Showrooms and exhibition halls want a performer that draws visitors all day without tiring. They need a full-size, two-legged humanoid robot that dances, gestures, turns and nods, and strikes poses on one foot with the other thigh level. The hands are for posing and for holding an object that is hung or strapped on, so the fingers need not move.

The robot works indoors on a dry, flat floor, close to the public. No cable or mechanism may show. Staff change batteries by hand, without tools and without switching the robot off, and an empty battery bay must be safe to touch. A hand-held radio stop must cut the power to all motion whatever the robot's computers are doing. The robot may then sink, but its covers must not carry it at the end of a joint's travel.

The maker is a machining and moulding shop. It has room for three stations that build joint drives, so it can make three kinds at most; any others are bought ready-made.

| Target | Value |
|---|---|
| Volume | 2,000 a year |
| Height | 1.5 to 2.0 m |
| Width, arms at the sides | 650 mm at most |
| Mass with batteries | 65 kg at most |
| Reach, shoulder to fingertip | 600 mm at least |
| Load in each hand | 3 kg |
| Working day on its own batteries | 8 h at a mean of 140 W |
| Battery voltage, to suit existing chargers | 48 V |
| Thigh from hanging to level | within 0.5 s |
| Stop button to motion power off | within 2 s |

# The design

**What a one-foot pose asks**

1. *Load cases.* I estimate a free leg at 14.5 kg, and trunk, pelvis, arms and head at 29.8 kg. The hips stand 126 mm each side of the middle, so the standing hip's roll axis carries 9.81 x (29.8 x 0.126 + 14.5 x 0.252) = 73 N m, or 80 N m with both hands loaded. In a one-legged dip, about 51 kg acts at half the 375 mm thigh: 94 N m at the knee. A quarter turn in 0.5 s, speeding up and slowing down evenly, peaks at 60 rpm.

2. *Axes.* Each leg gets six, each arm seven, the waist three and the neck two: 31. A waist that only turns would save two drives, but every lean would then move the pelvis and the raised leg.

**Three drives for 23 joints**

3. *One drive design in three sizes.* It is a frameless motor, a Wolfrom gear set and a crossed roller bearing round a hollow shaft. In the small size a plain planetary stage with the same sun and ring gives only 1 + 92/38 = 3.4 to 1, and three in series give 40. The Wolfrom set gives 64 to 1 in 12 mm of depth.

| Size, mm | Count | Rated / peak, N m | rpm | Joints |
|---|---|---|---|---|
| 110 x 73 | 4 | 114 / 311 | 68 | hip pitch, knee |
| 84 x 68 | 5 | 73 / 161 | 76 | hip roll and yaw, waist yaw |
| 68 x 58.5 | 14 | 26 / 63 | 90 | ankles, waist tilt, shoulders, elbows |

Forearms, wrists and neck take eight bought actuators of 40 x 42 mm, rated at 5 N m.

**Keeping the leg light and stiff**

4. *Hip order: pitch, roll, yaw.* With yaw first, the heaviest drive would hang outside the yaw joint and swing with every turn of the foot. With pitch first, both pitch drives stay in the pelvis, back to back, 4 mm apart. Two 8 mm dowels, 74 mm apart, pass each leg's peak torque: 311 / 0.074 = 4.2 kN each. The roll joint is a fork with a driven cheek and an idle one. Its idle bearing, a 6004, sees at most 311 / 0.079 = 3.9 kN from that torque, less what the driven side's bearing pair takes as a moment.

5. *Knee drive in the thigh.* On the knee's own axis it would add (415/247)² = 2.8 times as much inertia about the hip. Equal cranks of 34 mm and a steel link bring the torque down. The link's lever shrinks to 10 mm in a full squat and 8 mm at 15 degrees of overstretch. The controller therefore limits the pull to 15 kN, or 62.5 MPa on the 20 x 12 mm bushes. That gives rated torque over the whole travel, and peak torque from 10 to 114 degrees.

6. *Two small drives for each ankle.* One 84 mm drive on the pitch axis would give 73 N m. But it is 68 mm long, and with an 8 mm cheek and two 2 mm cover walls it needs 80 mm, where the shin is only 76 mm wide. Two small drives in the calf work the foot through 26 mm cranks and rods. They act together for pitch (26 x 67/26 = 67 N m) and against each other for roll (35 N m). Standing on the sole's edge asks 580 N x 0.051 m = 30 N m of roll. The waist tilts the same way, with 79 N m in pitch and 48 in roll.

**Arms, frames and skin**

7. *Arm.* The shoulder is a smaller fork of the hip's kind. The two wrist actuators lie across each other in one block, so the wrist needs no rods in the forearm. The hands are solid rubber, bonded to an aluminium palm plate that takes the load.

8. *Frames.* Limb frames are 7075-T6; the broad trunk frame is 6061-T6. The knee's crank, link, pin and cheek are 42CrMo4, because 15 kN passes through small sections.

9. *Covers.* Most are painted PC-ABS with 2 mm walls, parted where the limb is widest so that both halves leave the mould. Fixed seams are 0.4 mm.

**Eight hours, hidden wires and a sure stop**

10. *Batteries.* 140 W x 8 h = 1,120 Wh. Two 576 Wh packs hold 1,152 Wh. A single pack would need no second dock, but could not be changed with the robot on. The sockets' live contacts are sunk in their holes.

11. *Cables.* Leads run through the hollow shafts. The hip's 320 degrees of travel twist a 122 mm free length by 160 / 0.122 = 1,310 degrees a metre each way, so each pole is two fine-stranded PTFE wires chosen for 1,900.

12. *Stop.* The radio receiver has its own contacts in the gate line of the drives' switch. It first tells the computer to let the robot sink, then cuts the power a second later by itself.

**Making**

- Forged, then milled: limb and trunk frames, hip and shoulder forks, ankle posts, knee cranks and outriggers, hand yokes. At this volume dies save much of the cutting.
- Milled from solid: brackets, plates, crosses and small cranks.
- Turned: drive housings, flanges, shafts, rods and pins. The waist pins, knee shafts and knee pin sleeves are hardened and ground.
- Injection moulded: covers, with draft and cored bosses. Press-moulded: hands and neck sleeve.
- Laser cut: deck and palm plates.
- Bought: motors, gear sets, bearings, small actuators, packs, computers and sensors.

**Assembly and service**

1. Build and run in each drive on the bench; most get their outgoing lead soldered on there.
2. Pelvis with waist yaw and hip pitch drives, then hips, thighs and lower legs.
3. Trunk on the waist cross, then deck, boards and neck.
4. Trunk covers and packs, then head and arms. Tie and plug each lead before its cover closes.
5. Set the joints' zeros, try the stop and sweep each axis.

In service the packs pull out by their grips, and twisted leads are replaced as wearing parts.

**Check against the brief**

- Volume: tooling suits 2,000 a year; not costed. Not shown for the drive stations: the 68 mm size alone needs 14 x 2,000 = 28,000 a year, one every 4.3 minutes in 2,000 hours. Their cycle times must be added up.
- Height: met, 1,730 mm.
- Width: met. With the arms 5 degrees out to clear the hips, the wrists are widest: 2 x (200 + 493 sin 5° + 36) = 558 mm.
- Mass: to be tested. The budget is 55 kg; the links as drawn add up to an estimated 59, to be weighed.
- Reach: met, 687 mm.
- 3 kg a hand: missed as a lasting hold at full stretch. The load asks 3 x 9.81 x 0.583 = 17 N m and the arm about 12, together 29 against 26 rated. Short holds are within the 63 N m peak. The 68 mm drive's motor stack must grow from 10 to 13 mm: 26 x 13/10 = 34 N m. The shoulder's fork must widen for it, as only 1.5 mm is free behind the roll drive.
- One-foot pose: missed as a lasting pose with loaded hands, which asks 80 of 73 N m, so only for short spells. Unloaded, on estimated masses, it needs 73 of 73 N m, so there is no reserve; to be tested. The 84 mm drive's stack must grow from 14 to 18 mm: 73 x 18/14 = 94 N m. Room for that has to be found in the hips and the pelvis.
- 8 h: to be tested. On paper, new packs have 3 % to spare. Missed once they have aged to 80 %: 1,152 x 0.8 / 140 = 6.6 h. Either the packs must grow to 1,400 Wh together, or the buyer must agree to a change during the day; he is still to be asked.
- All day without tiring: not shown. The drives' heat under closed covers must be calculated, and the wear of gears, bushes and twisted leads found in an endurance run.
- 48 V: met by both packs. Whether the existing chargers suit lithium-ion cells is to be asked.
- Thigh in 0.5 s: 68 rpm against 60; to be tested.
- Stop: about 1 s by design; to be tested with the hand-held transmitter, which is not drawn. A switch that fails closed would defeat it, so the power board needs a second one in series.
- Battery change: provided; to be tested.
- Safe bay: missed. Through the deck's two 38 mm wide openings, a finger in the empty lower bay reaches the back of the power board, live from the other pack. An insulating shield must close them.
- No visible cables or mechanism: missed after a radio stop, when the trunk may sag past about 15 degrees in pitch (18 mm of overlap, 70 mm from the axis) or 12 in roll. Its hem then lifts off the collar and opens a slit. The waist's missing stops must end the tilt before that. While the robot performs, the controller must keep the waist's tilt within 10 degrees in any direction, and cut back the show's first figure, which asks for 12 in pitch and 6 in roll. The hem then rises 84 x sin 10° = 15 mm at most, and the collar overlaps it by 17 at the sides. Met when the robot stands upright; the other joints at the ends of their travel are to be tested.
- Covers carry nothing after a stop: missed at hip pitch and roll, the waist, the ankles, the neck and the arm's joints other than shoulder yaw. These have no stops of their own, so covers may meet there. They need metal stops that meet first, at the cost of some travel, and where these fit has to be worked out: at hip pitch, only 3.6 mm lie between the pelvis's side plate and its cover. Provided at the knees, where steel stops catch the shins, and at hip and shoulder yaw; the blow that these take from a dropping robot is still to be calculated. But shoulder yaw's stop doesn't keep the arm off the trunk: turned 72 degrees inward from the standing pose, the right wrist is already in the flank. The controller must keep the arms clear of the trunk, and after a radio stop nothing does. Nor does anything end the right hand's roll at 35 degrees: its yoke swings on to about 79, where it meets the wrist's cap. There are no brakes, and only a tether on the two M8 threads in the shoulders keeps the robot from toppling. A barrier must keep visitors farther from its dance floor than its raised hand is high, 1.39 + 0.69 = 2.08 m, plus what it holds. The handbook allows 0.3 m for that and 0.9 m for an arm held over the rail, together 3.28 m. It therefore sets a rigid barrier, 1.1 m high, 3.3 m from the floor's edge all round: 8.6 x 8.6 m for a floor of 2 x 2 m. Whether that is close enough to the public is an open question to the buyer. Nobody may step inside the barrier until the robot stands in a frame that catches its fall, open at the back for battery changes; only there may the tether go on or off. The frame's bars have to be worked out, and tried with a robot that sinks and topples.
- Three drive stations: met, with three sizes.

Other trade-offs: full waist or ankle pitch cannot be combined with full roll. The six drives of a leg share one 25 A fuse, so they cannot all give rated power at once. The robot is not waterproof.

**Next**

The model that follows still lacks these changes.

1. Draw the missing stops, the bay's shield, the power board's second switch and the catching frame: no release without all four.
2. Find room for the longer motors and add up the masses again; release waits for this too.
3. Program the limits that keep the waist's tilt within 10 degrees and the arms clear of the trunk, also before release.

design.py (build123d, millimetres) builds the pieces and their assembly, and ends with product, the parts list, where each made piece names the folder of its shop programs. Part 1 of 5:

FILE: design.py
"""Every link has a frame of its own on its joint: x forward, y to the robot's left, z up when the robot stands straight."""
import functools
import math
from collections import defaultdict, namedtuple
from contextlib import contextmanager
from dataclasses import dataclass

from build123d import *


# ---------------------------------------------------------------- skeleton
SOLE_DROP = 68  # ankle roll axis to the floor
ANKLE_DROP = 12  # ankle pitch axis to roll axis
SHIN = 425
THIGH = 375  # hip roll axis to knee
HIP_DROP = 40  # hip pitch axis to roll axis
HIP_Y = 126
WAIST_UP = 165  # hip pitch axis to waist cross
SHOULDER_UP = 305
SHOULDER_Y = 200
UPPER_ARM = 268
FOREARM = 225
NECK_UP = 445  # waist cross to neck pitch axis
CROWN = 200
HEADING = 165

X, Y, Z = Vector(1, 0, 0), Vector(0, 1, 0), Vector(0, 0, 1)
SIDES = {"left": 1, "right": -1}
Pivot = namedtuple("Pivot", "on moves at axis travel angle")


def skeleton():
    axes = {
        "waist yaw": Pivot("pelvis", "waist", (0, 0, WAIST_UP), Z, (-90, 90), 6),
        "waist roll": Pivot("waist", "waist cross", (0, 0, 0), X, (-25, 25), 0),
        "waist pitch": Pivot("waist cross", "trunk", (0, 0, 0), Y, (-30, 30), 0),
        "neck yaw": Pivot("trunk", "neck", (0, 0, NECK_UP), Z, (-70, 70), -18),
        "neck pitch": Pivot("neck", "head", (0, 0, 0), Y, (-30, 30), 5),
    }
    for side, k in SIDES.items():
        for name, on, moves, at, axis, travel, left, right in (
            ("hip pitch", "pelvis", "hip", (0, k * HIP_Y, 0), Y, (-190, 130), -46, -81),  # past -145 the thigh must be spread to pass the chest
            ("hip roll", "hip", "hip fork", (0, 0, -HIP_DROP), X * k, (-25, 118), 4, 11),
            ("hip yaw", "hip fork", "thigh", (0, 0, 0), Z * k, (-81, 206), 17, 0),
            ("knee", "thigh", "shin", (0, 0, -THIGH), Y, (-15, 135), 31, 117),
            ("ankle pitch", "shin", "ankle cross", (0, 0, -SHIN), Y, (-39, 39), -3, -8),
            ("ankle roll", "ankle cross", "foot", (0, 0, -ANKLE_DROP), X * k, (-15, 15), 0, 0),
            ("shoulder pitch", "trunk", "shoulder", (0, k * SHOULDER_Y, SHOULDER_UP), Y, (-170, 160), 19, 13),
            ("shoulder roll", "shoulder", "shoulder fork", (0, 0, 0), X * k, (-22, 140), 7, 15),  # the joint's own travel: inward its cap meets the trunk at 2 degrees
            ("shoulder yaw", "shoulder fork", "upper arm", (0, 0, 0), Z * k, (-150, 150), 22, 20),
            ("elbow", "upper arm", "forearm", (0, 0, -UPPER_ARM), Y, (-131, 15), -81, -91),
            ("forearm twist", "forearm", "wrist fork", (0, 0, -FOREARM), Z * k, (-150, 150), 0, 0),
            ("wrist pitch", "wrist fork", "wrist", (0, 0, 0), Y, (-60, 60), -15, -15),
            ("wrist roll", "wrist", "hand", (0, 0, 0), X * -k, (-35, 65), 0, 0),
        ):
            on = on if on in ("pelvis", "trunk") else f"{side} {on}"
            axes[f"{side} {name}"] = Pivot(on, f"{side} {moves}", at, axis, travel, left if k > 0 else right)
    return axes


def link_frames():
    frames = {"pelvis": Location()}
    for p in AXES.values():
        frames[p.moves] = frames[p.on] * Pos(p.at) * Location((0, 0, 0), p.axis, p.angle)
    floor = Pos(0, 0, SOLE_DROP) * Rot(0, 0, HEADING) * frames["left foot"].inverse()
    return {link: floor * frame for link, frame in frames.items()}


AXES = skeleton()
FRAMES = link_frames()

# ---------------------------------------------------------------- skin
WALL = 2
SEAM = 0.4  # between fixed covers
DRAFT, CREASE = 0.011, 0.03  # slopes that let moulded bosses and walls leave the mould
SHUT_OFF = 3  # degrees, where a mould's halves meet
GAP = 1.5  # between covers that move
# Rows: height, back, front, half width, fullness (2 is an ellipse, 4 nearly square), and the fullness behind if that differs.
HEAD_ROWS = [(-20, 24, 78, 20, 2), (-8, -10, 88, 40, 2.1), (15, -45, 93, 57, 2.2), (50, -70, 96, 68, 2.2), (90, -88, 99, 77, 2.2), (125, -91, 99, 78, 2.2),
             (155, -83, 91, 72, 2.2), (178, -64, 72, 57, 2.1), (192, -39, 47, 36, 2), (198, -18, 26, 18, 2), (CROWN, -3, 11, 6, 2)]
TRUNK_ROWS = [(-12, -84, 84, 84, 2), (2, -89, 95, 91, 2.3), (20, -93, 103, 98, 2.7), (50, -98, 106, 105, 3.1), (125, -104, 108, 119, 3.2), (195, -108, 110, 136, 3.2), (233, -109, 111, 148, 3.2),
              (283, -108, 99, 159, 3.2), (328, -103, 81, 160, 3), (357, -89, 61, 154, 2.7), (372, -78, 55, 114, 2.2), (381, -72, 53, 87, 2.1), (388, -68, 51, 73, 2), (394, -66, 50, 66, 2)]
PELVIS_ROWS = [(-62, -6, 5, 25, 2.2), (-61, -15, 13, 60, 2.2), (-58, -29, 25, 94, 2.2), (-52, -44, 39, 118, 2.2), (-42, -61, 53, 136, 2.2), (-29, -75, 63, 144, 2.2), (0, -82, 72, 145, 2.2),
               (30, -81, 73, 132, 2.2), (55, -76, 72, 106, 2.2), (72, -72, 70, 84, 2.1), (88, -68, 68, 68, 2)]
HIP_CAP_ROWS = [(-90, -70, 70, 68, 2.1), (-50, -69, 69, 62, 2.2), (0, -67, 67, 54, 2.3), (25, -60, 60, 49, 2.3), (40, -51, 51, 40, 2.3), (49, -40, 40, 30, 2.3)]
THIGH_ROWS = [(-355, -58, 64, 64, 3.5, 3.3), (-338, -48, 66, 64, 3.4, 3.2), (-325, -32, 67, 64, 3.3, 3.4), (-312, -20, 68, 64, 3.2, 3.8), (-295, -27, 70, 64, 3.1, 4), (-265, -38, 73, 65, 2.9, 4.2),
              (-225, -53, 77, 67, 2.7, 4), (-195, -63, 77, 68, 2.6, 3.1), (-150, -71, 73, 68, 2.2, 2.3), (-91, -70, 70, 68, 2.1, 2.1)]
SHIN_ROWS = [(-442, -55, 30, 37, 3.5), (-425, -55, 38, 38, 3.4), (-370, -51, 44, 38.5, 2.8), (-290, -56, 53, 45, 2.4), (-210, -68, 60, 55, 2.4), (-150, -73, 62, 60, 2.3),
             (-85, -68, 62, 59, 2.4), (-58, -60, 60, 47, 2.4), (-8, -48, 54, 34, 2.6)]
SHOULDER_CAP_ROWS = [(-138, -45, 45, 45, 2), (-90, -48, 48, 46, 2.1), (-45, -52, 52, 47, 2.2), (0, -53, 53, 48, 2.3), (15, -52, 52, 46, 2.3), (28, -46, 46, 40, 2.3), (38, -37, 37, 30, 2.3), (44, -26, 26, 20, 2.3)]
UPPER_ARM_ROWS = [(-264, -40, 12, 43, 3.2, 2.5), (-228, -42, 16.5, 44, 3.2, 2.5), (-205, -43, 27, 44, 2.9, 2.3), (-180, -44, 38, 45, 2.3, 2.1), (-160, -45, 44, 45, 2, 2), (-139, -45, 45, 45, 2, 2)]
FOREARM_ROWS = [(-140, -35, 35, 35, 2, 2), (-112, -37, 37, 38, 2.1, 2.1), (-88, -39, 36, 41, 2.3, 2.2), (-62, -41, 27, 44, 2.9, 2.4), (-42, -42, 18, 46, 3.2, 2.5), (-29, -43, 28, 47, 2.7, 2.7),
                (-15, -43, 39, 47, 2.7, 2.8)]
WRIST_CAP_ROWS = [(-25, -12, 12, 22, 2.4), (-17, -21, 21, 31, 2.4), (0, -27, 27, 36, 2.6), (30, -31, 31, 37, 2.6), (60, -35, 35, 36, 2.3), (84, -35, 35, 35, 2)]
PALM_ROWS = [(-126, -38, 38, 6, 3.5), (-116, -43, 43, 13, 3.5), (-90, -43, 44, 16, 3.2), (-66, -36, 38, 17, 2.6), (-52, -32, 32, 16, 2.6), (-39, -35, 35, 15, 3.2)]
SHOE_ROWS = [(-61, -88, 190, 49, 3), (-48, -86, 187, 48.3, 2.9), (-35, -82, 166, 47.5, 2.8), (-22, -77, 118, 45, 2.8), (-5, -73, 82, 43, 2.8), (16, -69, 63, 41.5, 2.8), (42, -64, 55, 40, 2.8)]
Joint = namedtuple("Joint", "r half fullness")  # the round end of a limb about a hinge's axis
KNEE, ELBOW = Joint(62, 64, 3.6), Joint(43, 47, 2.8)
KNEECAP_R, KNEE_DRUM, KNEE_CROWN = 61.5, 24, 1  # the shin's part between the thigh's cheeks: radius, half width, crown
ELBOW_DRUM, ELBOW_CROWN, ELBOW_SLOT = 30, 5, 31.2  # the upper arm's part between the forearm's cheeks, and half the room between those
CHEST_CREASE = 6  # the row at which the breast breaks back toward the neck
THIGH_LINE = (-106, -105, 0.4)  # the groove under the thigh's seam: from, to, depth
KNEE_BEVEL = 44  # under the thigh's cheeks the shin is bevelled outward from this half width
HIP_BARREL_R, HIP_BARREL, HIP_CROWN = 50, 42, 2  # radius, half width, crown
SHOULDER_BARREL_R, SHOULDER_BARREL, SHOULDER_CROWN = 47, 30, 5.5
PELVIS_HALF = 79
TRUNK_HALF = 152
NECK_R = 51
WAIST_R, WAIST_DOME = 63, 80  # at its narrowest, and over the ball on which the trunk's hem closes
CALF_RELIEF = 24.7  # slant of the flat that lets the knee fold; the upper ankle crank swings just under it


# ---------------------------------------------------------------- outlines and features
ADD, CUT, KEEP = Mode.ADD, Mode.SUBTRACT, Mode.INTERSECT
FAR = 600
OPEN, SHUT = -0.2, 1  # how many walls short of a body's end the room inside it stops


def disc(d, u=0, v=0):
    return Face(Wire.make_circle(d / 2, Plane((u, v, 0))))


def outline(*corners):
    """A polygon of (u, v) or (u, v, corner radius)."""
    points, ends = [Vector(c[0], c[1]) for c in corners], []
    for i, (p, c) in enumerate(zip(points, corners)):
        r = c[2] if len(c) > 2 else 0
        a, b = (points[i - 1] - p).normalized(), (points[(i + 1) % len(points)] - p).normalized()
        half = math.radians(a.get_angle(b)) / 2
        ends.append((p + a * (r / math.tan(half)), p + (a + b).normalized() * (r / math.sin(half) - r), p + b * (r / math.tan(half))) if r else (p,))
    return joined(ends)


def belt(*wheels):
    """The outline of a belt laid anticlockwise round wheels (u, v, radius); a negative radius is a hollow, 0 a corner."""
    normals, ends = [], []
    for (u0, v0, r0), (u1, v1, r1) in zip(wheels, wheels[1:] + wheels[:1]):
        normals.append(math.atan2(v1 - v0, u1 - u0) - math.acos((r0 - r1) / math.hypot(u1 - u0, v1 - v0)))
    for i, (u, v, r) in enumerate(wheels):
        wrap = (normals[i] - normals[i - 1]) % math.tau - (math.tau if r < 0 else 0)
        turns = [normals[i - 1] + wrap * f for f in ((0, 0.5, 1) if r else (0,))]
        ends.append([Vector(u + r * math.cos(t), v + r * math.sin(t)) for t in turns])
    return joined(ends)


def joined(ends):
    """The face inside corners (one point) and arcs (three points), with straight lines between them."""
    edges = []
    for here, following in zip(ends, ends[1:] + ends[:1]):
        if len(here) == 3:
            edges.append(Edge.make_three_point_arc(*here))
        if (following[0] - here[-1]).length > 1e-6:
            edges.append(Edge.make_line(here[-1], following[0]))
    return Face(Wire(edges))


def rect(u0, u1, v0, v1, r=0):
    return outline((u0, v0, r), (u1, v0, r), (u1, v1, r), (u0, v1, r))


def symmetric(*corners):
    """A polygon from the corners on one side of u = 0."""
    return outline(*corners, *[(-c[0], *c[1:]) for c in reversed(corners)])


def polar(r, angle, u=0, v=0):
    return u + r * math.cos(math.radians(angle)), v + r * math.sin(math.radians(angle))


def ring_of(circle, count, start=None):
    start = 180 / count if start is None else start
    return [polar(circle / 2, start + 360 * i / count) for i in range(count)]


def prism(axis, a, b, face):
    """The outline drawn out from a to b along x (u, v are y, z), y (x, z) or z (x, y)."""
    plane, way = {"x": (Plane.YZ, X), "y": (Plane.XZ, Y), "z": (Plane.XY, Z)}[axis]
    return Solid.extrude(face.moved(Pos(way * a) * plane.location), way * (b - a))


def pad(axis, a, b, *faces, mode=ADD):
    add([prism(axis, a, b, face) for face in faces], mode=mode)


def pocket(axis, a, b, *faces):
    pad(axis, a, b, *faces, mode=CUT)


def seat(at, way, across=None):
    """A place with its z along way, and its x across."""
    return Plane(origin=at, z_dir=way, x_dir=across or (Y if abs(way.X) > 0.9 else X)).location


def spun(profile, at=Location()):
    """A profile of (radius, z) or (radius, z, corner radius), revolved about z."""
    return Solid.revolve(outline(*profile).moved(Plane.XZ.location), 360, Axis.Z).moved(at)


def rod(d, z0, z1, at=Location()):
    return Solid.make_cylinder(d / 2, abs(z1 - z0), Plane.XY.offset(min(z0, z1))).moved(at)


def sleeve(bore, d, z0, z1):
    return spun([(bore / 2, z0), (d / 2, z0), (d / 2, z1), (bore / 2, z1)])


def drill(places, d, z0, z1):
    add([rod(d, z0, z1, place) for place in places], mode=CUT)


def smooth(rows, count):
    """Rows at even steps, on curves through the given ones that never overshoot them; one more near each end sets the slope there."""
    steps = [math.hypot(b[0] - a[0], max(abs(v - u) for u, v in zip(a[1:4], b[1:4]))) for a, b in zip(rows, rows[1:])]
    rates = [[(v - u) / h for u, v in zip(a, b)] for a, b, h in zip(rows, rows[1:], steps)]
    slopes = [rates[0], *([2 * p * q / (p + q) if p * q > 0 else 0 for p, q in zip(a, b)] for a, b in zip(rates, rates[1:])), rates[-1]]
    out = []
    for i in sorted([*range(count), 0.15, count - 1.15]):
        s, k = i * sum(steps) / (count - 1), 0
        while k < len(steps) - 1 and s > steps[k]:
            s, k = s - steps[k], k + 1
        t, h = s / steps[k], steps[k]
        out.append([(1 + 2 * t) * (1 - t) ** 2 * a + t * (1 - t) ** 2 * h * p + t * t * (3 - 2 * t) * b + t * t * (t - 1) * h * q
                    for a, b, p, q in zip(rows[k], rows[k + 1], slopes[k], slopes[k + 1])])
    return out


def section(z, back, front, half, n, behind=None, parting=None):
    """A rounded section. Where covers part on x = 0 or y = 0, it is widest there and has draft both ways."""
    middle, points, edges = 0 if parting == "x" or behind else (back + front) / 2, [], []
    for i in range(20):
        c, s = polar(1, (270 if parting == "x" else 180) + 18 * i)
        power = behind if behind and c < 0 else n
        r = (abs(c) ** power + abs(s) ** power) ** (-1 / power)
        x, y = r * c * (front - middle if c > 0 else middle - back), r * s * half
        points.append(Vector(middle + x - (parting == "y") * CREASE * abs(y) * r * c, y - (parting == "x") * CREASE * abs(x) * r * s, z))
    if not parting:
        return Wire([Edge.make_spline(points, periodic=True, parameters=list(range(21)))])
    for side in (points[:11], points[10:] + points[:1]):
        across = (side[-1] - side[0]).normalized()
        tangents = [(across * CREASE + across.cross(Z) * k) * (side[1] - side[0]).length for k in (1, -1)]
        edges.append(Edge.make_spline(side, tangents, parameters=list(range(11)), scale=False))
    return Wire(edges)


def flowing(rows, inset=0, ends=(OPEN, OPEN), count=14, parting=None, crease=None):
    """A smooth body through the rows, which may have a crease at one of them. With an inset it is the room inside, which is open or shut at each end."""
    rows = [(rows[0][0] + ends[0] * inset, *rows[0][1:]), *rows[1:-1], (rows[-1][0] - ends[1] * inset, *rows[-1][1:])]
    below = smooth(rows[:crease + 1], count)[:-1] if crease else []
    rows, wires = below + smooth(rows[crease:], count), []
    for k, (z, back, front, half, *fullness) in enumerate(rows):
        a, b = rows[max(k - 1, 0)], rows[min(k + 1, len(rows) - 1)]
        slopes = [way * (b[i] - a[i]) / (b[0] - a[0]) for i, way in ((1, -1), (2, 1), (3, 1))]
        lift = 1 / max(-max(slopes), 1) - 1 / max(min(slopes), 1)  # toward a round end the wall's thickness lies more and more along z
        less = [inset * (math.hypot(1, slope) - lift * slope) for slope in slopes]
        wires.append(section(z + inset * lift, back + less[0], front - less[1], half - less[2], *fullness, parting=parting))
    body = Solid.make_loft(wires[len(below):])
    return body + Solid.make_loft(wires[:len(below) + 1]) if crease else body


def round_end(joint, z, way):
    """The rows that close a limb round the hinge at z, upward (way = 1) or downward."""
    r, half, n = joint
    return [(z + way * r * s, -r * c, r * c, half * (1 - s ** n) ** (1 / n), *[n + s * (4 * n / (n + 2) - n)] * 2) for c, s in (polar(1, turn) for turn in (0, 15, 30, 45, 58, 70, 78, 83))][::way]


def drum(r, half, crown, at=Location()):
    """A crowned barrel about y, with draft both ways."""
    rims = [Edge.make_tangent_arc((r, 0), Vector(-CREASE, k).normalized(), (r - crown, k * half)) for k in (1, -1)]
    sides = Wire.make_polygon([(r - crown, half), (0, half), (0, -half), (r - crown, -half)], close=False)
    return Solid.revolve(Face(Wire([*rims, *sides.edges()])), 360, Axis.Y).moved(at)


def taper(d, at):
    """A boss, well or socket that widens from at by its draft."""
    return spun([(0, 0), (d / 2, 0), (d / 2 + 200 * DRAFT, 200), (0, 200)], at)


def between_flats(half):
    """What lies between two side walls with draft from x = 0."""
    narrow = half - 200 * CREASE / 2
    return outline((0, -half), (200, -narrow), (200, narrow), (0, half), (-200, narrow), (-200, -narrow))


def relief(z, angle, side, toward, inset):
    """What a limb gives up so that its joint at z can fold: all beyond a slant through the axis, on the side +x or -x, up or down the limb."""
    ridge, run = -side * inset / math.cos(math.radians(angle)), Vector(side * math.tan(math.radians(angle)), 0, toward)
    edge = ridge - side * 100 * CREASE / 2
    return Solid.extrude(outline((edge, -100), (ridge, 0), (edge, 100), (side * 200, 100), (side * 200, -100)).moved(Pos(Z * z - run * 20)), run * 320)

# ---------------------------------------------------------------- screws and standard parts
PITCH = {2: 0.4, 2.5: 0.45, 3: 0.5, 4: 0.7, 5: 0.8, 6: 1, 8: 1.25}
CLEAR = {2: 2.4, 2.5: 2.9, 3: 3.4, 4: 4.5, 5: 5.5, 6: 6.6}
BUTTON = {2.5: (4.7, 1.3), 3: (5.7, 1.65), 4: (7.6, 2.2), 5: (9.5, 2.75), 6: (10.5, 3.3), 8: (14, 4.4)}  # ISO 7380 heads
CAP = {2: (3.8, 2), 2.5: (4.5, 2.5), 3: (5.5, 3)}  # ISO 4762 heads
COUNTERBORE = {2.5: 5.2, 3: 6.4, 4: 8.2, 5: 10.2, 6: 11}
SLIP, BEARING_FIT, PRESS, FIRM, TIGHT = 0.03, 0.01, 0.02, 0.03, 0.04  # a clearance, and interferences
DOWEL_PLAY, GLUE_GAP, JOURNAL = 0.02, 0.03, 0.03  # a journal is f7, as wrapped bushes to ISO 3547 ask
LEAD_IN, DOWEL_SLOT = 0.5, 0.25
Screws = namedtuple("Screws", "head d length grip places")  # places: under each head, z out of the work


def screws(head, d, length, grip, way, *points):
    return Screws(head, d, length, grip, [seat(point, way) for point in points])


def tapped(places, d, depth):
    drill(places, d, 0, -depth)
    drill(places, d - PITCH[d], 0, -depth - 2 * PITCH[d])


def pin_hole(at, d, length):
    """A blind reamed hole for a pin that stands on at."""
    r, depth = (d - PRESS) / 2, length + 1
    add(spun([(0, 0), (r, 0), (r, depth), (0, depth + 0.58 * r)], at), mode=CUT)


def fit_bore(at, d, depth):
    """A bore for a bearing, bush or pin, from a face at at, with its lead-in."""
    add(spun([(0, 0), (d / 2 + LEAD_IN, 0), (d / 2, -LEAD_IN), (d / 2, -depth), (0, -depth)], at), mode=CUT)


def passing(row, sunk=0):
    """Clearance holes for a row of screws, with counterbores that reach sunk above the seats."""
    drill(row.places, CLEAR[row.d], sunk, -row.grip)
    if row.head == "Countersunk":
        add([spun([(0, 0), (1.12 * row.d, 0), (0, -1.12 * row.d)], place) for place in row.places], mode=CUT)
    elif sunk:
        drill(row.places, COUNTERBORE[row.d], 0, sunk)


def holding(row, through=0):
    """The tapped holes that a row of screws goes into."""
    mouths = [place * Pos(0, 0, -row.grip) for place in row.places]
    if through:
        drill(mouths, row.d, 0, -through)
    else:
        tapped(mouths, row.d, row.length - row.grip + 2 * PITCH[row.d])


def make_screw(head, d, length):
    with BuildPart() as screw:
        if head == "Countersunk":
            top, crown = 0, [(d / 2, -0.62 * d), (1.12 * d, 0)]
        elif head == "Cap":
            across, top = CAP[d]
            crown = [(d / 2, 0), (across / 2, 0), (across / 2, top)]
        else:
            across, top = BUTTON.get(d, (5.5, 2.4))
            crown = [(d / 2, 0), (across / 2, 0), (across / 2, top / 4), (across / 3.2, top)]
        add(spun([(0, -length), (d / 2, -length), *crown, (0, top)]))
        pocket("z", top - 0.4 * d, top, outline(*ring_of(0.72 * d, 6)))
    return screw.part


def make_ring(bore, d, z0, z1):
    with BuildPart() as ring:
        add(sleeve(bore, d, z0, z1))
    return ring.part


def make_inner_ring(bore, d, width):
    return make_ring(bore, bore + (d - bore) * 0.32, 0, width)


def make_outer_ring(bore, d, width):
    return make_ring(bore + (d - bore) * 0.32 + 0.4, d, 0, width)


def make_bush(bore, d, length, flange):
    """A flanged bush, with the flange's face on z = 0. It is burnished to this bore once it is pressed in."""
    inner, r = bore / 2 + 0.02, (d + TIGHT) / 2
    with BuildPart() as bush:
        add(spun([(inner, 0), (flange / 2, 0), (flange / 2, -1), (r, -1), (r, 0.6 - length), (r - 0.3, -length), (inner, -length)]))
    return bush.part


def make_plain_bush(bore, d, length):
    with BuildPart() as bush:
        add(sleeve(bore + 0.02, d + TIGHT, 0, length))
        chamfer(bush.edges().filter_by(GeomType.CIRCLE), 0.3)
    return bush.part


def make_dowel(d, length):
    with BuildPart() as dowel:
        add(rod(d, 0, length))
        chamfer(dowel.edges().filter_by(GeomType.CIRCLE), d / 10)
    return dowel.part


# ---------------------------------------------------------------- joint modules
# A module's output face is z = 0, its body lies toward -z, and its sockets open toward +y.
LIP = 3.5  # the lock ring's thread, inside the housing's pilot
RING_PITCH, SPANNER_HOLE = 0.75, 1.6
SPIGOT = 1.5
FLANGE_HUB, CLAMP_GAP = 3, 0.3  # flange and output gear stay this far apart, so that they squeeze the bearing's inner ring
GEAR_WEB, PLANETS = 2, 5
BOARD, BOARD_RECESS = 1.6, 1.3  # the thinnest board still stands proud, so the cover clamps its rim
BOARD_EAR, EAR_SLOT, EAR_NOTCH = 7, 2.2, 10  # its three ears lie in notches of the housing, and the cover's screws pass through them
TUBE_GAP, TUBE_FIT, SUN_TAIL = 0.3, 0.02, 0.4  # round the ground cable tube: to the sun, and in its seats; the step down to the sun's tail
MAGNET, SENSOR, SENSOR_GAP = 1.5, 1.6, 0.4
POLE, TRACKS, OUTPUT_POLES = 1.28, 3.6, 32  # nonius encoder rings: width of a pole, master track to nonius track, pole pairs at the output
COVER_RIM, COVER_HEIGHT, COVER_WALL, COVER_SCREWS = 1.6, 4.4, 1.2, (30, 150, 270)
LEAD_SLOT, SLOT_END, SLOT_CORNER = 18, -27, 2.5
SUN_MESH, RING_MESH_LOSS = 0.985, 0.012
Inlet = namedtuple("Inlet", "name mouth height")  # mouth: how far it lies before the pins
XT30, XT60 = Inlet("XT30", 13.1, 5.2), Inlet("XT60", 16.4, 8.4)


@dataclass
class Module:
    name: str
    d: float
    nose: float  # output face to mounting face
    front: float  # output face to the bearing
    plate: float  # the wall that it is screwed to
    roller: tuple  # crossed roller bearing: bore, outside, width, how many side by side
    mount: tuple  # circle, count, thread, length
    output: tuple  # circle, count, thread, length, grip of the link
    dowel: tuple  # diameter, length, how far it stands out
    spigot: float
    gears: float
    teeth: tuple  # module; teeth of the sun, of a planet, and of its smaller step
    motor: tuple  # outside, stack, end winding, air gap diameter, rotor bore
    torque: tuple  # motor: rated and peak N m, rpm
    ball: tuple  # double-row rotor bearing: bore, outside, width
    tube: tuple  # bore, outside
    steady: tuple  # the ball bearing in the rotor that centres the tube's rear end: bore, outside, width
    poles: int  # pairs on the rotor's encoder ring
    phases: float  # angle between the phase pins
    inlet: Inlet
    sockets: tuple  # x of the power inlet and of the CAN socket
    slot: tuple  # the cover's opening for them

    def __post_init__(self):
        tooth, sun, planet, step = self.teeth
        fixed, turning = sun + 2 * planet, sun + planet + step
        # A Wolfrom set: the sun rolls stepped planets in the fixed ring, and their smaller steps drive the output ring.
        self.ratio = (1 + fixed / sun) / (1 - fixed * step / (turning * planet))
        self.efficiency = SUN_MESH / (1 + (self.ratio / (1 + fixed / sun) - 1) * RING_MESH_LOSS)
        self.sun, self.planet, self.step, self.fixed_ring, self.output_ring = (tooth * count for count in (sun, planet, step, fixed, turning))
        self.output_rim = self.output_ring + 7 * tooth
        self.rollers = (self.roller[0] + self.roller[1]) / 2
        self.thread = self.roller[1] + 1
        self.lip = self.roller[1] + 4
        self.cover_screw_r = (self.d + self.motor[0] + 1) / 4
        self.z_roller = -self.front - self.roller[2] * self.roller[3]
        self.z_gears = self.z_roller - self.gears
        self.z_step = (self.z_gears + self.z_roller - GEAR_WEB) / 2
        self.z_web = self.z_gears - 2.5
        self.z_stack = self.z_web - 1 - self.motor[2]
        self.z_stack_end = self.z_stack - self.motor[1]
        self.z_board = self.z_stack_end - self.motor[2] - 2.5
        self.z_magnet = self.z_board + SENSOR + SENSOR_GAP
        self.z_parts = self.z_board - BOARD
        self.z_end = self.z_board - BOARD_RECESS
        self.z_ball = self.z_web - self.ball[2]
        self.z_steady = self.z_magnet + MAGNET + 0.5
        self.phase_pins = [polar(self.motor[0] / 2 - 4.5, 180 + k * self.phases) for k in (-1, 0, 1)]
        self.dowels = [polar(self.output[0] / 2, 90 + k * (90 - 180 / self.output[1])) for k in (1, -1)]  # not opposite, so a link fits one way only
        self.spanner_holes = ring_of(self.roller[1] - 4, 2)
        self.pin = seat((self.roller[1] / 2 - 1.5, 0, self.z_gears + 2.5), X)

    def mount_screws(self, at=Location()):
        circle, count, d, length = self.mount
        return Screws("Button", d, length, self.plate, [at * Pos(u, v, self.plate - self.nose) for u, v in ring_of(circle, count)])

    def output_screws(self, at=Location(), longer=None):
        (circle, count, d), (length, grip) = self.output[:3], longer or self.output[3:]
        return Screws("Button", d, length, grip, [at * Pos(u, v, grip) for u, v in ring_of(circle, count, 0)])

    def cover_screws(self, at=Location()):
        return Screws("Cap", 2, 8, COVER_RIM + BOARD, [at * seat((*polar(self.cover_screw_r, turn), self.z_parts - COVER_RIM), -Z) for turn in COVER_SCREWS])


SMALL = Module("Small", d=68, nose=6.5, front=6.5, plate=4, roller=(35, 51, 8, 1), mount=(61, 6, 3, 10), output=(26, 6, 4, 20, 5), dowel=(4, 18, 4), spigot=17,
               gears=12, teeth=(0.5, 38, 27, 25), motor=(60, 10, 5, 43, 33), torque=(0.5, 1.22, 5750), ball=(15, 24, 7), tube=(10, 12), steady=(12, 18, 4),
               poles=48, phases=20, inlet=XT30, sockets=(0, 11), slot=(-9, 15))
# The hip's yaw bearing takes the leg's whole bending moment, so this size has two.
MEDIUM = Module("Medium", d=84, nose=8, front=4, plate=5, roller=(50, 66, 8, 2), mount=(78, 6, 4, 12), output=(40, 6, 5, 25, 8), dowel=(5, 24, 6), spigot=24,
                gears=14, teeth=(0.6, 40, 30, 28), motor=(76, 14, 4, 56, 44), torque=(1.25, 2.75, 5600), ball=(20, 32, 10), tube=(14, 15), steady=(15, 21, 4),
                poles=64, phases=24, inlet=XT60, sockets=(0, 13.5), slot=(-9, 19))
# Two of these stand back to back in the pelvis, so the inlet lies off centre, and the slot takes the other's too.
LARGE = Module("Large", d=110, nose=7, front=5, plate=6, roller=(60, 90, 13, 1), mount=(102, 8, 5, 16), output=(50, 8, 6, 20, 4), dowel=(6, 24, 6), spigot=24,
               gears=16, teeth=(0.8, 30, 35, 30), motor=(100, 18, 4.5, 75, 62), torque=(2.9, 7.9, 3000), ball=(20, 32, 10), tube=(14, 15), steady=(15, 21, 4),
               poles=80, phases=20, inlet=XT60, sockets=(9, 21.5), slot=(-18, 26))


def housing_seat(m, at, sunk=0):
    """In a link's wall: the pilot bore and screw holes for a module's housing."""
    drill([at], m.lip, -m.nose, m.plate - m.nose)
    passing(m.mount_screws(at), sunk)
    if sunk:
        drill([at], m.lip + 3, m.plate - m.nose, m.plate - m.nose + sunk)


def flange_seat(m, at, thick, row=None):
    """In a link's wall: the pilot bore, and the holes for the screws and dowels of a module's output."""
    drill([at], m.spigot, 0, thick)
    row = row or m.output_screws(at)
    passing(row, thick - row.grip)
    drill([at * Pos(u, v) for u, v in m.dowels], m.dowel[0] + DOWEL_PLAY, 0, thick)


def housing_profile(m):
    r, lip, seat_r, motor_r, face, ring = m.d / 2, (m.lip - SLIP) / 2, m.roller[1] / 2, m.motor[0] / 2, -m.nose, -m.front
    waist = face - (m.mount[3] - m.plate) - m.mount[2] - 2
    outside = [(lip - 0.4, ring + LIP), (lip, ring + LIP - 0.4), (lip, face), (r, face), (r, waist), (seat_r + 4, waist), (seat_r + 4, m.z_gears), (r, m.z_gears), (r, m.z_end)]
    inside = [(m.thread / 2, ring + LIP), (m.thread / 2, ring), (m.thread / 2 + 0.1, ring), (m.thread / 2 + 0.1, ring - 1.5), (seat_r + 0.3, ring - 1.5), (seat_r, ring - 1.8),
              (seat_r, m.z_gears - 1), (seat_r - 1.5, m.z_gears - 1), (seat_r - 1.5, m.z_web), (motor_r - 1, m.z_web), (motor_r - 1, m.z_stack),
              (motor_r + 0.025, m.z_stack), (motor_r + 0.025, m.z_board), (motor_r + 0.6, m.z_board), (motor_r + 0.6, m.z_end)]
    return outside, inside


def turned(profile):
    """A solid from its outside and inside lines, both listed from +z down."""
    return spun(profile[0] + profile[1][::-1])


def at_cover_screws(face):
    return [face.rotate(Axis.Z, turn) for turn in COVER_SCREWS]


def make_housing(m):
    with BuildPart() as housing:
        add(turned(housing_profile(m)))
        pocket("z", m.z_end, m.z_board, *at_cover_screws(rect(0, m.d, -EAR_NOTCH / 2, EAR_NOTCH / 2)))
        holding(m.mount_screws())
        holding(m.cover_screws())
        drill([m.pin], 3 - PRESS, 0, 8)
    return housing.part


def lock_ring_profile(m):
    r, bore, top = m.thread / 2, m.rollers / 2 + 0.2, LIP - m.front
    return [(r, top), (r, -m.front)], [(bore, top), (bore, -m.front)]


def make_lock_ring(m):
    with BuildPart() as ring:
        add(turned(lock_ring_profile(m)))
        pocket("z", -m.front, 0, *[disc(SPANNER_HOLE, u, v) for u, v in m.spanner_holes])
    return ring.part


def flange_profile(m):
    spigot, r, hub, bore, end = (m.spigot - SLIP) / 2, m.rollers / 2 - 0.5, (m.roller[0] + BEARING_FIT) / 2, m.tube[0] / 2, -m.nose - FLANGE_HUB + CLAMP_GAP
    outside = [(spigot - 0.4, SPIGOT), (spigot, SPIGOT - 0.4), (spigot, 0), (r - 0.4, 0), (r, -0.4), (r, -m.front), (hub, -m.front), (hub, end + 0.4), (hub - 0.4, end)]
    inside = [(spigot - 1, SPIGOT), (bore + 1, -0.5), (bore, -3.5), (bore, end + 5), (m.tube[1] / 2, end + 5), (m.tube[1] / 2, end + 0.4), (m.tube[1] / 2 + 0.4, end)]
    return outside, inside


def make_flange(m):
    with BuildPart() as flange:
        add(turned(flange_profile(m)))
        drill(m.output_screws().places, CLEAR[m.output[2]], 0, -30)
        drill([Pos(u, v) for u, v in m.dowels], m.dowel[0] - PRESS, 0, -30)
    return flange.part


def make_cable_tube(m):
    """Ground outside. Its bond in the flange cures while the rear end stands in its bearing, next to the encoder ring."""
    return make_ring(m.tube[0], m.tube[1] - TUBE_FIT, m.z_magnet, flange_profile(m)[1][3][1])


def shield_profile(m):
    r, ball, end = m.roller[1] / 2, m.ball[1] / 2, m.z_web - m.ball[2]
    pilot = r - 1.5 - SLIP / 2
    outside = [(r - 0.2, m.z_gears), (r - 0.2, m.z_gears - 1), (pilot, m.z_gears - 1), (pilot, m.z_web + 0.3), (pilot - 0.3, m.z_web), (ball + 2.5, m.z_web), (ball + 2.5, end)]
    inside = [(ball - 1.2, m.z_gears), (ball - 1.2, m.z_web), (ball, m.z_web), (ball, end + 0.4), (ball + 0.4, end)]
    return outside, inside


def make_shield(m):
    with BuildPart() as shield:
        add(turned(shield_profile(m)))
    return shield.part


def rotor_shaft_profile(m):
    """It carries the magnets on the sun's tail, holds the bearing's inner ring against the sun, and seats the cable tube's bearing."""
    nose, hub, bore, ring = m.ball[0] / 2 + 1.2, (m.motor[4] - SLIP) / 2, (m.ball[0] - SUN_TAIL - TIGHT) / 2, (m.steady[1] - BEARING_FIT) / 2
    front, floor, end = m.z_ball, m.z_steady + m.steady[2], m.z_magnet + MAGNET
    outside = [(nose, front), (nose, front - 1), (hub - 0.4, front - 1), (hub, front - 1.4), (hub, m.z_stack_end - 2), (hub + 1, m.z_stack_end - 2), (hub + 1, end)]
    return outside, [(bore + 0.3, front), (bore, front - 0.3), (bore, floor), (ring, floor), (ring, m.z_steady + 0.3), (ring + 0.3, m.z_steady), (hub - 2, m.z_steady), (hub - 2, end)]


def make_rotor_shaft(m):
    with BuildPart() as shaft:
        add(turned(rotor_shaft_profile(m)))
    return shaft.part


def make_stator(m):
    """Stack and potted windings; the three phase pins are soldered into the driver board."""
    d, _, winding, gap, _ = m.motor
    with BuildPart() as stator:
        add(sleeve(gap, d, m.z_stack_end, m.z_stack))
        add(sleeve(gap + 2.6, d - 4, m.z_stack_end - winding, m.z_stack + winding))
        pad("z", m.z_parts - 1, m.z_stack_end, *[disc(1.3, u, v) for u, v in m.phase_pins])
    return stator.part


def make_rotor(m):
    return make_ring(m.motor[4], m.motor[3] - 1.2, m.z_stack_end - 2, m.z_stack + 2)


def make_ring_gear(m):
    """The fixed ring. Its collar reaches past the output ring, and carries the bearing."""
    with BuildPart() as gear:
        add(sleeve(m.fixed_ring, m.roller[1] - SLIP, m.z_gears, m.z_roller))
        drill([Location()], m.output_rim + 0.5, m.z_step, m.z_roller)
        drill([m.pin], 3, 0, 5)
    return gear.part


def make_sun(m):
    """The sun is cut on its hollow shaft. This runs in the rotor's bearing, and ends in a straight-knurled tail that the rotor is pressed on."""
    bore, r, tail, tip, heel, end = m.tube[1] / 2 + TUBE_GAP, (m.ball[0] + BEARING_FIT) / 2, (m.ball[0] - SUN_TAIL) / 2, m.z_roller - 2.5, m.z_gears + 0.5, m.z_steady + m.steady[2] + 0.5
    with BuildPart() as sun:
        add(spun([(bore, tip), (m.sun / 2, tip), (m.sun / 2, heel), (r + 1, heel), (r + 1, m.z_web), (r, m.z_web), (r, m.z_ball + 1), (tail, m.z_ball + 0.3),
                  (tail, end + 0.3), (tail - 0.3, end), (bore, end)]))
    return sun.part


def make_output_gear(m):
    """The output ring with its hub. The link's screws pass the flange and clamp the bearing's inner ring against it; their holes are tapped through."""
    top, web, planets = -m.nose - FLANGE_HUB, m.z_roller - GEAR_WEB, ring_of(m.sun + m.planet, PLANETS)
    with BuildPart() as gear:
        add(sleeve(m.tube[1] + 1, m.roller[0] + BEARING_FIT, m.z_roller, top))
        add(sleeve(m.tube[1] + 1, m.rollers - 2, web, m.z_roller))
        add(sleeve(m.tube[1] + 1, m.output_rim, m.z_step + 0.3, m.z_roller - 0.4))
        drill([Location()], m.output_ring, m.z_step, web)
        pad("z", m.z_step, web, *[disc(m.step - 0.6, u, v) for u, v in planets])
        pad("z", m.z_gears + 0.5, m.z_step, *[disc(m.planet - 0.6, u, v) for u, v in planets])
        drill([Pos(u, v) for u, v in ring_of(*m.output[:2], 0)], m.output[2], web, top)
        first, (u, v), r = *m.dowels, (m.dowel[0] + DOWEL_PLAY) / 2
        pocket("z", web, top, disc(2 * r, *first), belt((u - DOWEL_SLOT, v, r), (u + DOWEL_SLOT, v, r)))  # a hole, and a slot that points at it, so that both dowels enter
    return gear.part


def make_roller_outer(m):
    return make_ring(m.rollers + 0.4, m.roller[1], m.z_roller, -m.front)


def make_roller_inner(m):
    return make_ring(m.roller[0], m.rollers, m.z_roller, -m.front)


def sensor_radius(pairs):
    """An encoder chip lies midway between its ring's two tracks."""
    return pairs * POLE / math.pi - TRACKS / 2


def make_rotor_magnet(m):
    middle = round(2 * sensor_radius(m.poles))
    return make_ring(min(middle - 6, m.motor[4] - 3), middle + 6, m.z_magnet, m.z_magnet + MAGNET)


def make_output_magnet(m):
    return make_ring(m.tube[1], round(2 * sensor_radius(OUTPUT_POLES)) + 6, m.z_magnet, m.z_magnet + MAGNET)


DRIVER_HOLE, BUSHING_BORE = 16, 13.6
INLET_PINS, CAN_MOUTH, LEAD_PADS = 11, 24, -22  # y of the inlet's pins, of the CAN socket's mouth, and of the pads for the lead to the next module
TRANSISTOR = 1
GAP_PADS = {"Small": (-22, -17, 12), "Medium": (-28, -20, 19), "Large": (-39.5, -32, 21)}  # over the transistors: x from, to, half length


def make_driver(m):
    """The bare driver board. Its top, with the sockets, faces away from the motor."""
    r = (m.motor[0] + 1) / 2
    with BuildPart() as board:
        pad("z", 0, BOARD, disc(2 * r), *at_cover_screws(rect(0, m.d / 2 - 0.2, -BOARD_EAR / 2, BOARD_EAR / 2)))
        fillet([edge for edge in board.edges().filter_by(Axis.Z) if abs(math.hypot(edge.center().X, edge.center().Y) - r) < 0.01 and abs(edge.center().Y) > 1], 1.2)
        pocket("z", 0, BOARD, disc(DRIVER_HOLE), *at_cover_screws(belt((m.cover_screw_r, 0, EAR_SLOT / 2), (m.d, 0, EAR_SLOT / 2))))
        pocket("z", 0, BOARD, *[disc(1.5, -u, v) for u, v in m.phase_pins])
    return board.part


def make_bushing():
    """Snaps into a driver's hole. The leads bend over its round lip, and stay off the turning tube's end."""
    bore, r = BUSHING_BORE / 2, DRIVER_HOLE / 2 - 0.05
    with BuildPart() as bushing:
        add(spun([(bore, -1.2, 0.4), (r - 0.2, -1.2), (r + 0.35, -0.1), (r, -0.1), (r, BOARD), (r + 0.7, BOARD), (r + 0.7, BOARD + 0.6), (bore, BOARD + 0.6, 1.5)]))
        pocket("z", -FAR, FAR, rect(-1.2, 1.2, 0, FAR))  # it closes on this slit to go in; the lead lies opposite
    return bushing.part


def make_gap_pad(m):
    """Leads the transistors' heat into the end cover; drawn squeezed."""
    x0, x1, half = GAP_PADS[m.name]
    with BuildPart() as gap_pad:
        pad("z", m.z_parts - COVER_HEIGHT + COVER_WALL, m.z_parts - TRANSISTOR, rect(x0, x1, -half, half))
    return gap_pad.part


def module_cover_profile(m):
    r, cup, end = m.d / 2, m.motor[0] / 2, m.z_parts - COVER_HEIGHT
    return [(r, m.z_parts), (r, m.z_parts - COVER_RIM), (cup, m.z_parts - COVER_RIM), (cup, end)], [(cup - 1, m.z_parts), (cup - 1, end + COVER_WALL), (8, end + COVER_WALL), (8, end)]


def cover_slots(m):
    """The openings for the lead and for the plugs: x from, to, y from, to."""
    return (-LEAD_SLOT / 2, LEAD_SLOT / 2, SLOT_END, m.d / 2 + 8), (*m.slot, INLET_PINS - 4, m.d / 2 + 8)


def make_module_cover(m):
    with BuildPart() as cover:
        add(turned(module_cover_profile(m)))
        for slot in cover_slots(m):
            pocket("z", m.z_parts - COVER_HEIGHT, m.z_parts, rect(*slot, SLOT_CORNER))
        passing(m.cover_screws())
    return cover.part


# The bought miniature actuator: rear face on z = 0, output toward +z, a socket in the rear face and one in a recess that opens toward +y
MINI_D, MINI_CASE, MINI_LENGTH, MINI_BORE, MINI_OUTPUT = 40, 40, 42, 7, 26
MINI_REAR_HOLES, MINI_OUTPUT_HOLES = ring_of(32, 4), ring_of(18, 3, 30)
MINI_REAR_SOCKET, MINI_SIDE_SOCKET = (0, -13, 6.5), (0, 9, 3)


def mini_rear_screws(at, grip=4, length=8):
    return Screws("Countersunk", 3, length, grip, [at * seat((u, v, -grip), -Z) for u, v in MINI_REAR_HOLES])


def mini_output_screws(at, grip=4, length=8):
    return Screws("Countersunk", 3, length, grip, [at * Pos(u, v, MINI_LENGTH + grip) for u, v in MINI_OUTPUT_HOLES])


def make_mini_case():
    with BuildPart() as case:
        add(sleeve(MINI_BORE + 2.2, MINI_D, 0, MINI_CASE))
        drill([Location()], MINI_OUTPUT + 0.2, MINI_CASE - 6, MINI_CASE)
        pocket("z", 0, 5.5, *[disc(3, u, v) for u, v in MINI_REAR_HOLES])
        pocket("z", 0, MINI_REAR_SOCKET[2], rect(-6, 6, MINI_REAR_SOCKET[1] - 3, MINI_REAR_SOCKET[1] + 3))
        pocket("z", 0, 2 * MINI_SIDE_SOCKET[2] + 1, rect(-8, 8, MINI_SIDE_SOCKET[1], MINI_D))
    return case.part


def make_mini_output():
    with BuildPart() as output:
        bore, r = MINI_BORE / 2, MINI_OUTPUT / 2
        add(spun([(bore, 2), (bore + 1, 1), (bore + 1, MINI_CASE - 5.9), (r, MINI_CASE - 5.9), (r, MINI_LENGTH), (bore + 2, MINI_LENGTH), (bore, MINI_LENGTH - 3)]))
        pocket("z", MINI_LENGTH - 6.5, MINI_LENGTH, *[disc(3, u, v) for u, v in MINI_OUTPUT_HOLES])
    return output.part


# ---------------------------------------------------------------- cover screws: but for those at the calves and ankles
BOSS, BOSS_FLOOR = 9, 3


def fixings(way, *points):
    """M3 screws that hold a cover's bosses on these points of a frame."""
    return screws("Cap", 3, 8, BOSS_FLOOR, way, *[Vector(point) + way * BOSS_FLOOR for point in points])


def closings(x0, x1, *points, length=16):
    """Screws from behind at (y, z) that draw two covers together, on a frame's wall from x0 to x1 if there is one."""
    return screws("Tapping", 2.9, length, BOSS_FLOOR + x1 - x0, -X, *[(x0 - BOSS_FLOOR, y, z) for y, z in points])


def side_closings(*points, wall=0, length=13):
    """The same from the right, for covers that part along a hinge's axis. The right half's wells reach across to (x, y, z), so that the left half's bosses stay short."""
    return screws("Tapping", 2.9, length, BOSS_FLOOR + wall, -Y, *[(x, y - BOSS_FLOOR, z) for x, y, z in points])


def closing_holes(row):
    drill(row.places, CLEAR[3], 0, -row.grip)


# ---------------------------------------------------------------- pelvis and waist
HIP_FACE = 75
PELVIS_INNER = HIP_FACE - LARGE.nose
HIP_PITCH_AT = {k: seat((0, k * HIP_FACE, 0), Y * k, X * -k) for k in (1, -1)}
YOKE_DROP = 33
WAIST_YAW_AT = seat((0, 0, WAIST_UP - YOKE_DROP), Z, Y)
BRIDGE_FOOT, BRIDGE_LEG, BRIDGE_HALF = (57, 68), (43, 52), 28
PELVIS_TIE, PELVIS_TIE_D = (-55, -29), 12
# Each end of the bridge is a saddle over the hip's drive. Two dowels in its horns take the leg's whole torque, 4.2 kN each at the peak; the screws only clamp.
SADDLE, PELVIS_DOWEL, PELVIS_DOWELS = 16, (8, 16), [(37, 53.5), (-37, 53.5)]
PELVIS_SCREWS = {k: screws("Button", 5, 16, LARGE.plate, Y * k, *[(x, k * (PELVIS_INNER + LARGE.plate), 62.5) for x in (-30, -10, 10, 30)]) for k in (1, -1)}
TIE_SCREWS = {k: screws("Button", 5, 16, LARGE.plate, Y * k, (PELVIS_TIE[0], k * (PELVIS_INNER + LARGE.plate), PELVIS_TIE[1])) for k in (1, -1)}
PELVIS_FIXINGS = {k: fixings(X * k, *[(k * BRIDGE_HALF, y, 76) for y in (47.5, -47.5)]) for k in (1, -1)}
IMU_AT, IMU_SIZE = Pos(-56, 0, BRIDGE_FOOT[1]), (16, 30, 6)
IMU_SCREWS = screws("Cap", 2.5, 10, IMU_SIZE[2], Z, *[(-56, y, BRIDGE_FOOT[1] + IMU_SIZE[2]) for y in (11, -11)])


def saddle_top():
    front, rear = PELVIS_DOWELS
    return (*front, 7.5), (30, BRIDGE_FOOT[1] - 6, 6), (-30, BRIDGE_FOOT[1] - 6, 6), (*rear, 7.5)


def pelvis_dowels(k):
    """Where they stand in the bridge, looking outward."""
    return [seat((x, k * (PELVIS_INNER + LARGE.plate - PELVIS_DOWEL[1]), z), Y * k) for x, z in PELVIS_DOWELS]


def make_pelvis_side():
    with BuildPart() as side:
        pad("y", PELVIS_INNER, PELVIS_INNER + LARGE.plate, belt((0, 0, 56), *saddle_top(), (0, 0, 56), (*PELVIS_TIE, 6)))
        pocket("y", PELVIS_INNER, HIP_FACE, *[disc(PELVIS_DOWEL[0] + DOWEL_PLAY, *point) for point in PELVIS_DOWELS])
        housing_seat(LARGE, HIP_PITCH_AT[1])
        passing(PELVIS_SCREWS[1])
        passing(TIE_SCREWS[1])
    return side.part

def make_pelvis_bridge():
    face, inner = WAIST_UP - YOKE_DROP - MEDIUM.nose, PELVIS_INNER - SADDLE
    with BuildPart() as bridge:
        pad("z", *BRIDGE_FOOT, outline((50, -20, 15), (50, 20, 15), (45, inner), (-45, inner), (-65, 17, 6), (-65, -17, 6), (-45, -inner), (45, -inner)))
        pad("z", BRIDGE_FOOT[1], face, rect(-BRIDGE_HALF, BRIDGE_HALF, -BRIDGE_LEG[1], BRIDGE_LEG[1]))
        pocket("x", -BRIDGE_HALF, BRIDGE_HALF, rect(-BRIDGE_LEG[0], BRIDGE_LEG[0], BRIDGE_FOOT[1], face, 10))
        pad("z", face, face + MEDIUM.plate, symmetric((BRIDGE_HALF, -BRIDGE_LEG[1]), (44, -22, 20), (44, 22, 20), (BRIDGE_HALF, BRIDGE_LEG[1])))
        pocket("z", BRIDGE_FOOT[0], face, disc(MEDIUM.d + 1))
        pocket("z", *BRIDGE_FOOT, rect(-48, -30, -7, 7, 5.5))  # cable way
        housing_seat(MEDIUM, WAIST_YAW_AT)
        for k in (1, -1):
            pad("y", k * inner, k * PELVIS_INNER, belt(*saddle_top(), (0, 0, -BRIDGE_FOOT[0])))
            for x, z in PELVIS_DOWELS:
                pin_hole(seat((x, k * PELVIS_INNER, z), Y * -k), PELVIS_DOWEL[0], PELVIS_DOWEL[1] - LARGE.plate)
            holding(PELVIS_SCREWS[k])
            holding(PELVIS_FIXINGS[k])
        holding(IMU_SCREWS, through=BRIDGE_FOOT[1] - BRIDGE_FOOT[0])
    return bridge.part


def make_pelvis_tie():
    with BuildPart() as tie:
        pad("y", -PELVIS_INNER, PELVIS_INNER, disc(PELVIS_TIE_D, *PELVIS_TIE))
        for k in (1, -1):
            holding(TIE_SCREWS[k])
    return tie.part


def make_tie_mount():
    with BuildPart() as mount:
        pad("z", 0, 0.8, rect(-5, 5, -5, 5, 1.5))
        pad("z", 0.8, 3.2, rect(-3.5, 3.5, -2, 2))
        pocket("y", -2, 2, rect(-1.7, 1.7, 0.8, 2.3))
    return mount.part


def make_inertial_unit():
    with BuildPart() as unit:
        Box(*IMU_SIZE, align=(Align.CENTER, Align.CENTER, Align.MIN))
        drill([IMU_AT.inverse() * place for place in IMU_SCREWS.places], CLEAR[2.5], 0, -IMU_SIZE[2])
    return unit.part


PIVOT, PIVOT_BUSH = 8, (8, 10, 7.5, 15)  # pins and flanged bushes of the ankle crosses
END_PLAY = 0.1
# The waist's cross passes the yaw torque: 4.4 kN on each of its hardened pins at the peak. A pin's countersunk head stops it inward, and a screw over the head outward.
WAIST_PIN, WAIST_PIN_HEAD, WAIST_PIN_TIP, WAIST_BUSH, KEEPER = 12, (16, 2), 14, (12, 14, 9, 20), 10.5
CROSS_HALF, CROSS_HEIGHT, CROSS_CHEEK, CHEEK_HALF = 22, 22, (23 + END_PLAY, 37), 11
YOKE_RELIEF = 3  # the trunk's cheeks swing down into it
CRANK, CRANK_THICK = 26, 9
BALL_D, BALL_WIDTH, BALL_NECK, BALL_FACE, BALL_SCREW = 17, 16, 10.5, 13, 8
EYE_D, EYE_WIDTH, EYE_LENGTH, EYE_THREAD = 23, 6, 28, 10
ROD_D, ROD_THREAD, ROD_STUD, ROD_RELIEF, LOCK_NUT = 10, 8, 18, (6.2, 2), (13, 4)
BALL_OFF = CRANK_THICK + BALL_WIDTH / 2  # a module's face to the middle of its rod
FRAME_HALF = 20
WAIST_TILT_FACE = -FRAME_HALF + SMALL.plate - SMALL.nose
WAIST_TILT_Y, WAIST_ROD = 50, 88
WAIST_TILT_AT = {k: seat((WAIST_TILT_FACE, k * WAIST_TILT_Y, WAIST_ROD), -X, Y) for k in (1, -1)}
WAIST_BALL = Vector(WAIST_TILT_FACE - BALL_OFF, WAIST_TILT_Y - CRANK, 0)
WAIST_YOKE_AT = seat((0, 0, -YOKE_DROP), Z, Y)
WAIST_FIXINGS = {k: fixings(Y * k, *[(x, k * 32, 4 - YOKE_DROP) for x in (18, -18)]) for k in (1, -1)}
WAIST_YOKE_SCREWS = MEDIUM.output_screws(WAIST_YOKE_AT, (MEDIUM.output[3], MEDIUM.output[4] - YOKE_RELIEF))
YOKE_BACK = 8 - WAIST_BALL.X
# Each pin: its link, the way its head looks, how far out that lies, and the way to its keeper screw
WAIST_PINS = [("waist", X, CROSS_CHEEK[1], -Z), ("waist", -X, YOKE_BACK, -Z), ("trunk", Y, CROSS_CHEEK[1], Z), ("trunk", -Y, CROSS_CHEEK[1], Z)]


def keeper(way, reach, beside):
    return screws("Button", 4, 8, 0, way, way * reach + beside * KEEPER)


def waist_pin_seats(link):
    for _, way, reach, beside in [pin for pin in WAIST_PINS if pin[0] == link]:
        drill([seat(way * reach, way)], WAIST_PIN - PRESS, 0, CROSS_CHEEK[0] - reach)
        add(spun([(0, 0), (WAIST_PIN_HEAD[0] / 2, 0), (0, -WAIST_PIN_HEAD[0] / 2)], seat(way * reach, way)), mode=CUT)
        holding(keeper(way, reach, beside))


def waist_pin_profile(reach):
    """Its z = 0 is the middle of the cross."""
    r, head, under = WAIST_PIN / 2, WAIST_PIN_HEAD[0] / 2, reach - WAIST_PIN_HEAD[1]
    return [(head - 0.4, reach), (head - 0.4, reach - 0.4), (r, under), (r, WAIST_PIN_TIP + 1), (r - 0.5, WAIST_PIN_TIP)], [(0, reach), (0, WAIST_PIN_TIP)]


def make_waist_pin(reach):
    with BuildPart() as pin:
        add(turned(waist_pin_profile(reach)))
    return pin.part


def make_waist_yoke():
    top, bar, (inner, outer) = MEDIUM.output[4] - YOKE_DROP, WAIST_BALL.Y - BALL_WIDTH / 2, CROSS_CHEEK
    with BuildPart() as yoke:
        pad("z", -YOKE_DROP, top, rect(-outer, outer, -32, 32, 14))
        pad("y", -CHEEK_HALF - 2, CHEEK_HALF + 2, outline((inner, top), (outer, top), (outer, CHEEK_HALF, 2), (inner, CHEEK_HALF)))
        pad("y", -bar, bar, disc(14, WAIST_BALL.X, 0))
        pad("y", -CHEEK_HALF - 2, CHEEK_HALF + 2, outline((-inner, top), (-inner, CHEEK_HALF), (-YOKE_BACK, CHEEK_HALF, 2), (-YOKE_BACK, -17, 4), (-outer, -YOKE_DROP)))
        flange_seat(MEDIUM, WAIST_YOKE_AT, MEDIUM.output[4], WAIST_YOKE_SCREWS)
        waist_pin_seats("waist")
        for k in (1, -1):
            pocket("z", 7.5, CHEEK_HALF, rect(-FAR, 0, k * 8, k * FAR))  # the rod ends lean in here
            pocket("z", top - YOKE_RELIEF, top, rect(-12.5, 12.5, k * 21, k * FAR, 4.1))
            drill([seat((WAIST_BALL.X, 0, 0), Y * k)], BALL_SCREW, 0, bar)
            holding(WAIST_FIXINGS[k])
    return yoke.part


def make_waist_cross():
    with BuildPart() as cross:
        pad("z", -CROSS_HEIGHT / 2, CROSS_HEIGHT / 2, rect(-CROSS_HALF, CROSS_HALF, -CROSS_HALF, CROSS_HALF, 11))
        pocket("z", -FAR, FAR, disc(26))
        for axis in "xy":
            pocket(axis, -CROSS_HALF, CROSS_HALF, disc(WAIST_BUSH[1]))
    return cross.part


def make_crank():
    with BuildPart() as crank:
        pad("z", 0, CRANK_THICK, belt((0, 0, 18), (CRANK, 0, 8)))
        flange_seat(SMALL, Rot(0, 0, 30), CRANK_THICK)
        pocket("z", 0, CRANK_THICK, disc(BALL_SCREW, CRANK, 0))
    return crank.part


def push_rod_profile(length):
    a, b, r, (core, relief) = EYE_THREAD - EYE_LENGTH, EYE_LENGTH - EYE_THREAD - length, ROD_THREAD / 2, ROD_RELIEF
    end = [(r - 0.8, 0), (r, 0.8), (r, ROD_STUD - relief), (core / 2, ROD_STUD - relief), (core / 2, ROD_STUD), (ROD_D / 2, ROD_STUD)]
    return [(r, a - z) for r, z in end] + [(r, b + z) for r, z in reversed(end)], [(0, a), (0, b)]


def make_lock_nut():
    with BuildPart() as nut:
        pad("z", 0, LOCK_NUT[1], outline(*ring_of(LOCK_NUT[0] / math.cos(math.pi / 6), 6, 0)))
        pocket("z", 0, LOCK_NUT[1], disc(ROD_THREAD))
    return nut.part


def make_push_rod(length):
    """The rod between two rod ends whose balls stand at z = 0 and -length."""
    with BuildPart() as push_rod:
        add(turned(push_rod_profile(length)))
    return push_rod.part


def make_rod_end():
    with BuildPart() as end:
        pad("x", -EYE_WIDTH / 2, EYE_WIDTH / 2, disc(EYE_D))
        add(spun([(0, -EYE_LENGTH), (6, -EYE_LENGTH), (6, -15), (2.8, -10), (0, -10)]))
        Sphere(BALL_D / 2 + 0.04, mode=CUT)
        drill([Location()], ROD_THREAD, -EYE_LENGTH, EYE_THREAD + 2 - EYE_LENGTH)
    return end.part


def make_rod_end_ball():
    end = BALL_WIDTH / 2
    with BuildPart() as ball:
        Sphere(BALL_D / 2)
        add(spun([(0, -end), (BALL_FACE / 2, -end), (BALL_NECK / 2, 1.2 - end), (BALL_NECK / 2, end - 1.2), (BALL_FACE / 2, end), (0, end)]))
        Cylinder(BALL_SCREW / 2 + 0.02, 2 * BALL_D, mode=CUT)
    return ball.part


# ---------------------------------------------------------------- hip
HIP_BASE = HIP_FACE - HIP_Y
HIP_INNER = PELVIS_HALF + GAP - HIP_Y
HIP_CHEEK, HIP_CHEEK_HALF = (42.5, 50.5), 30
HIP_WALL = HIP_CHEEK[0] - MEDIUM.nose + MEDIUM.plate
HIP_BASE_AT = seat((0, HIP_BASE, 0), Y) * Rot(0, 0, -67.5)
HIP_ROLL_AT = seat((HIP_CHEEK[0], 0, -HIP_DROP), X)
HIP_IDLER, HIP_BEARING = 7, (20, 42, 12)
IDLER_DOWEL, IDLER_DOWELS = (6, 14), [(-39.5, 0), (-15, 19.5)]
HIP_IDLER_SCREWS = screws("Button", 5, 16, HIP_IDLER - 3, -X, *[(3 - HIP_WALL, y, z) for y, z in ((-38.5, 20), (-26, 20), (-29, 0))])
HIP_FIXINGS = {k: screws("Countersunk", 3, 8, HIP_BARREL - HIP_WALL, X * k, (k * HIP_BARREL, -17, 3), (k * HIP_BARREL, -6, 6)) for k in (1, -1)}
HIP_FORK_AT = seat((HIP_CHEEK[0], 0, 0), X)
HIP_YAW_FACE = -132
HIP_YAW_AT = seat((0, 0, HIP_YAW_FACE), -Z, Y)
HIP_RING = (HIP_YAW_FACE + 0.5, HIP_YAW_FACE + MEDIUM.nose)
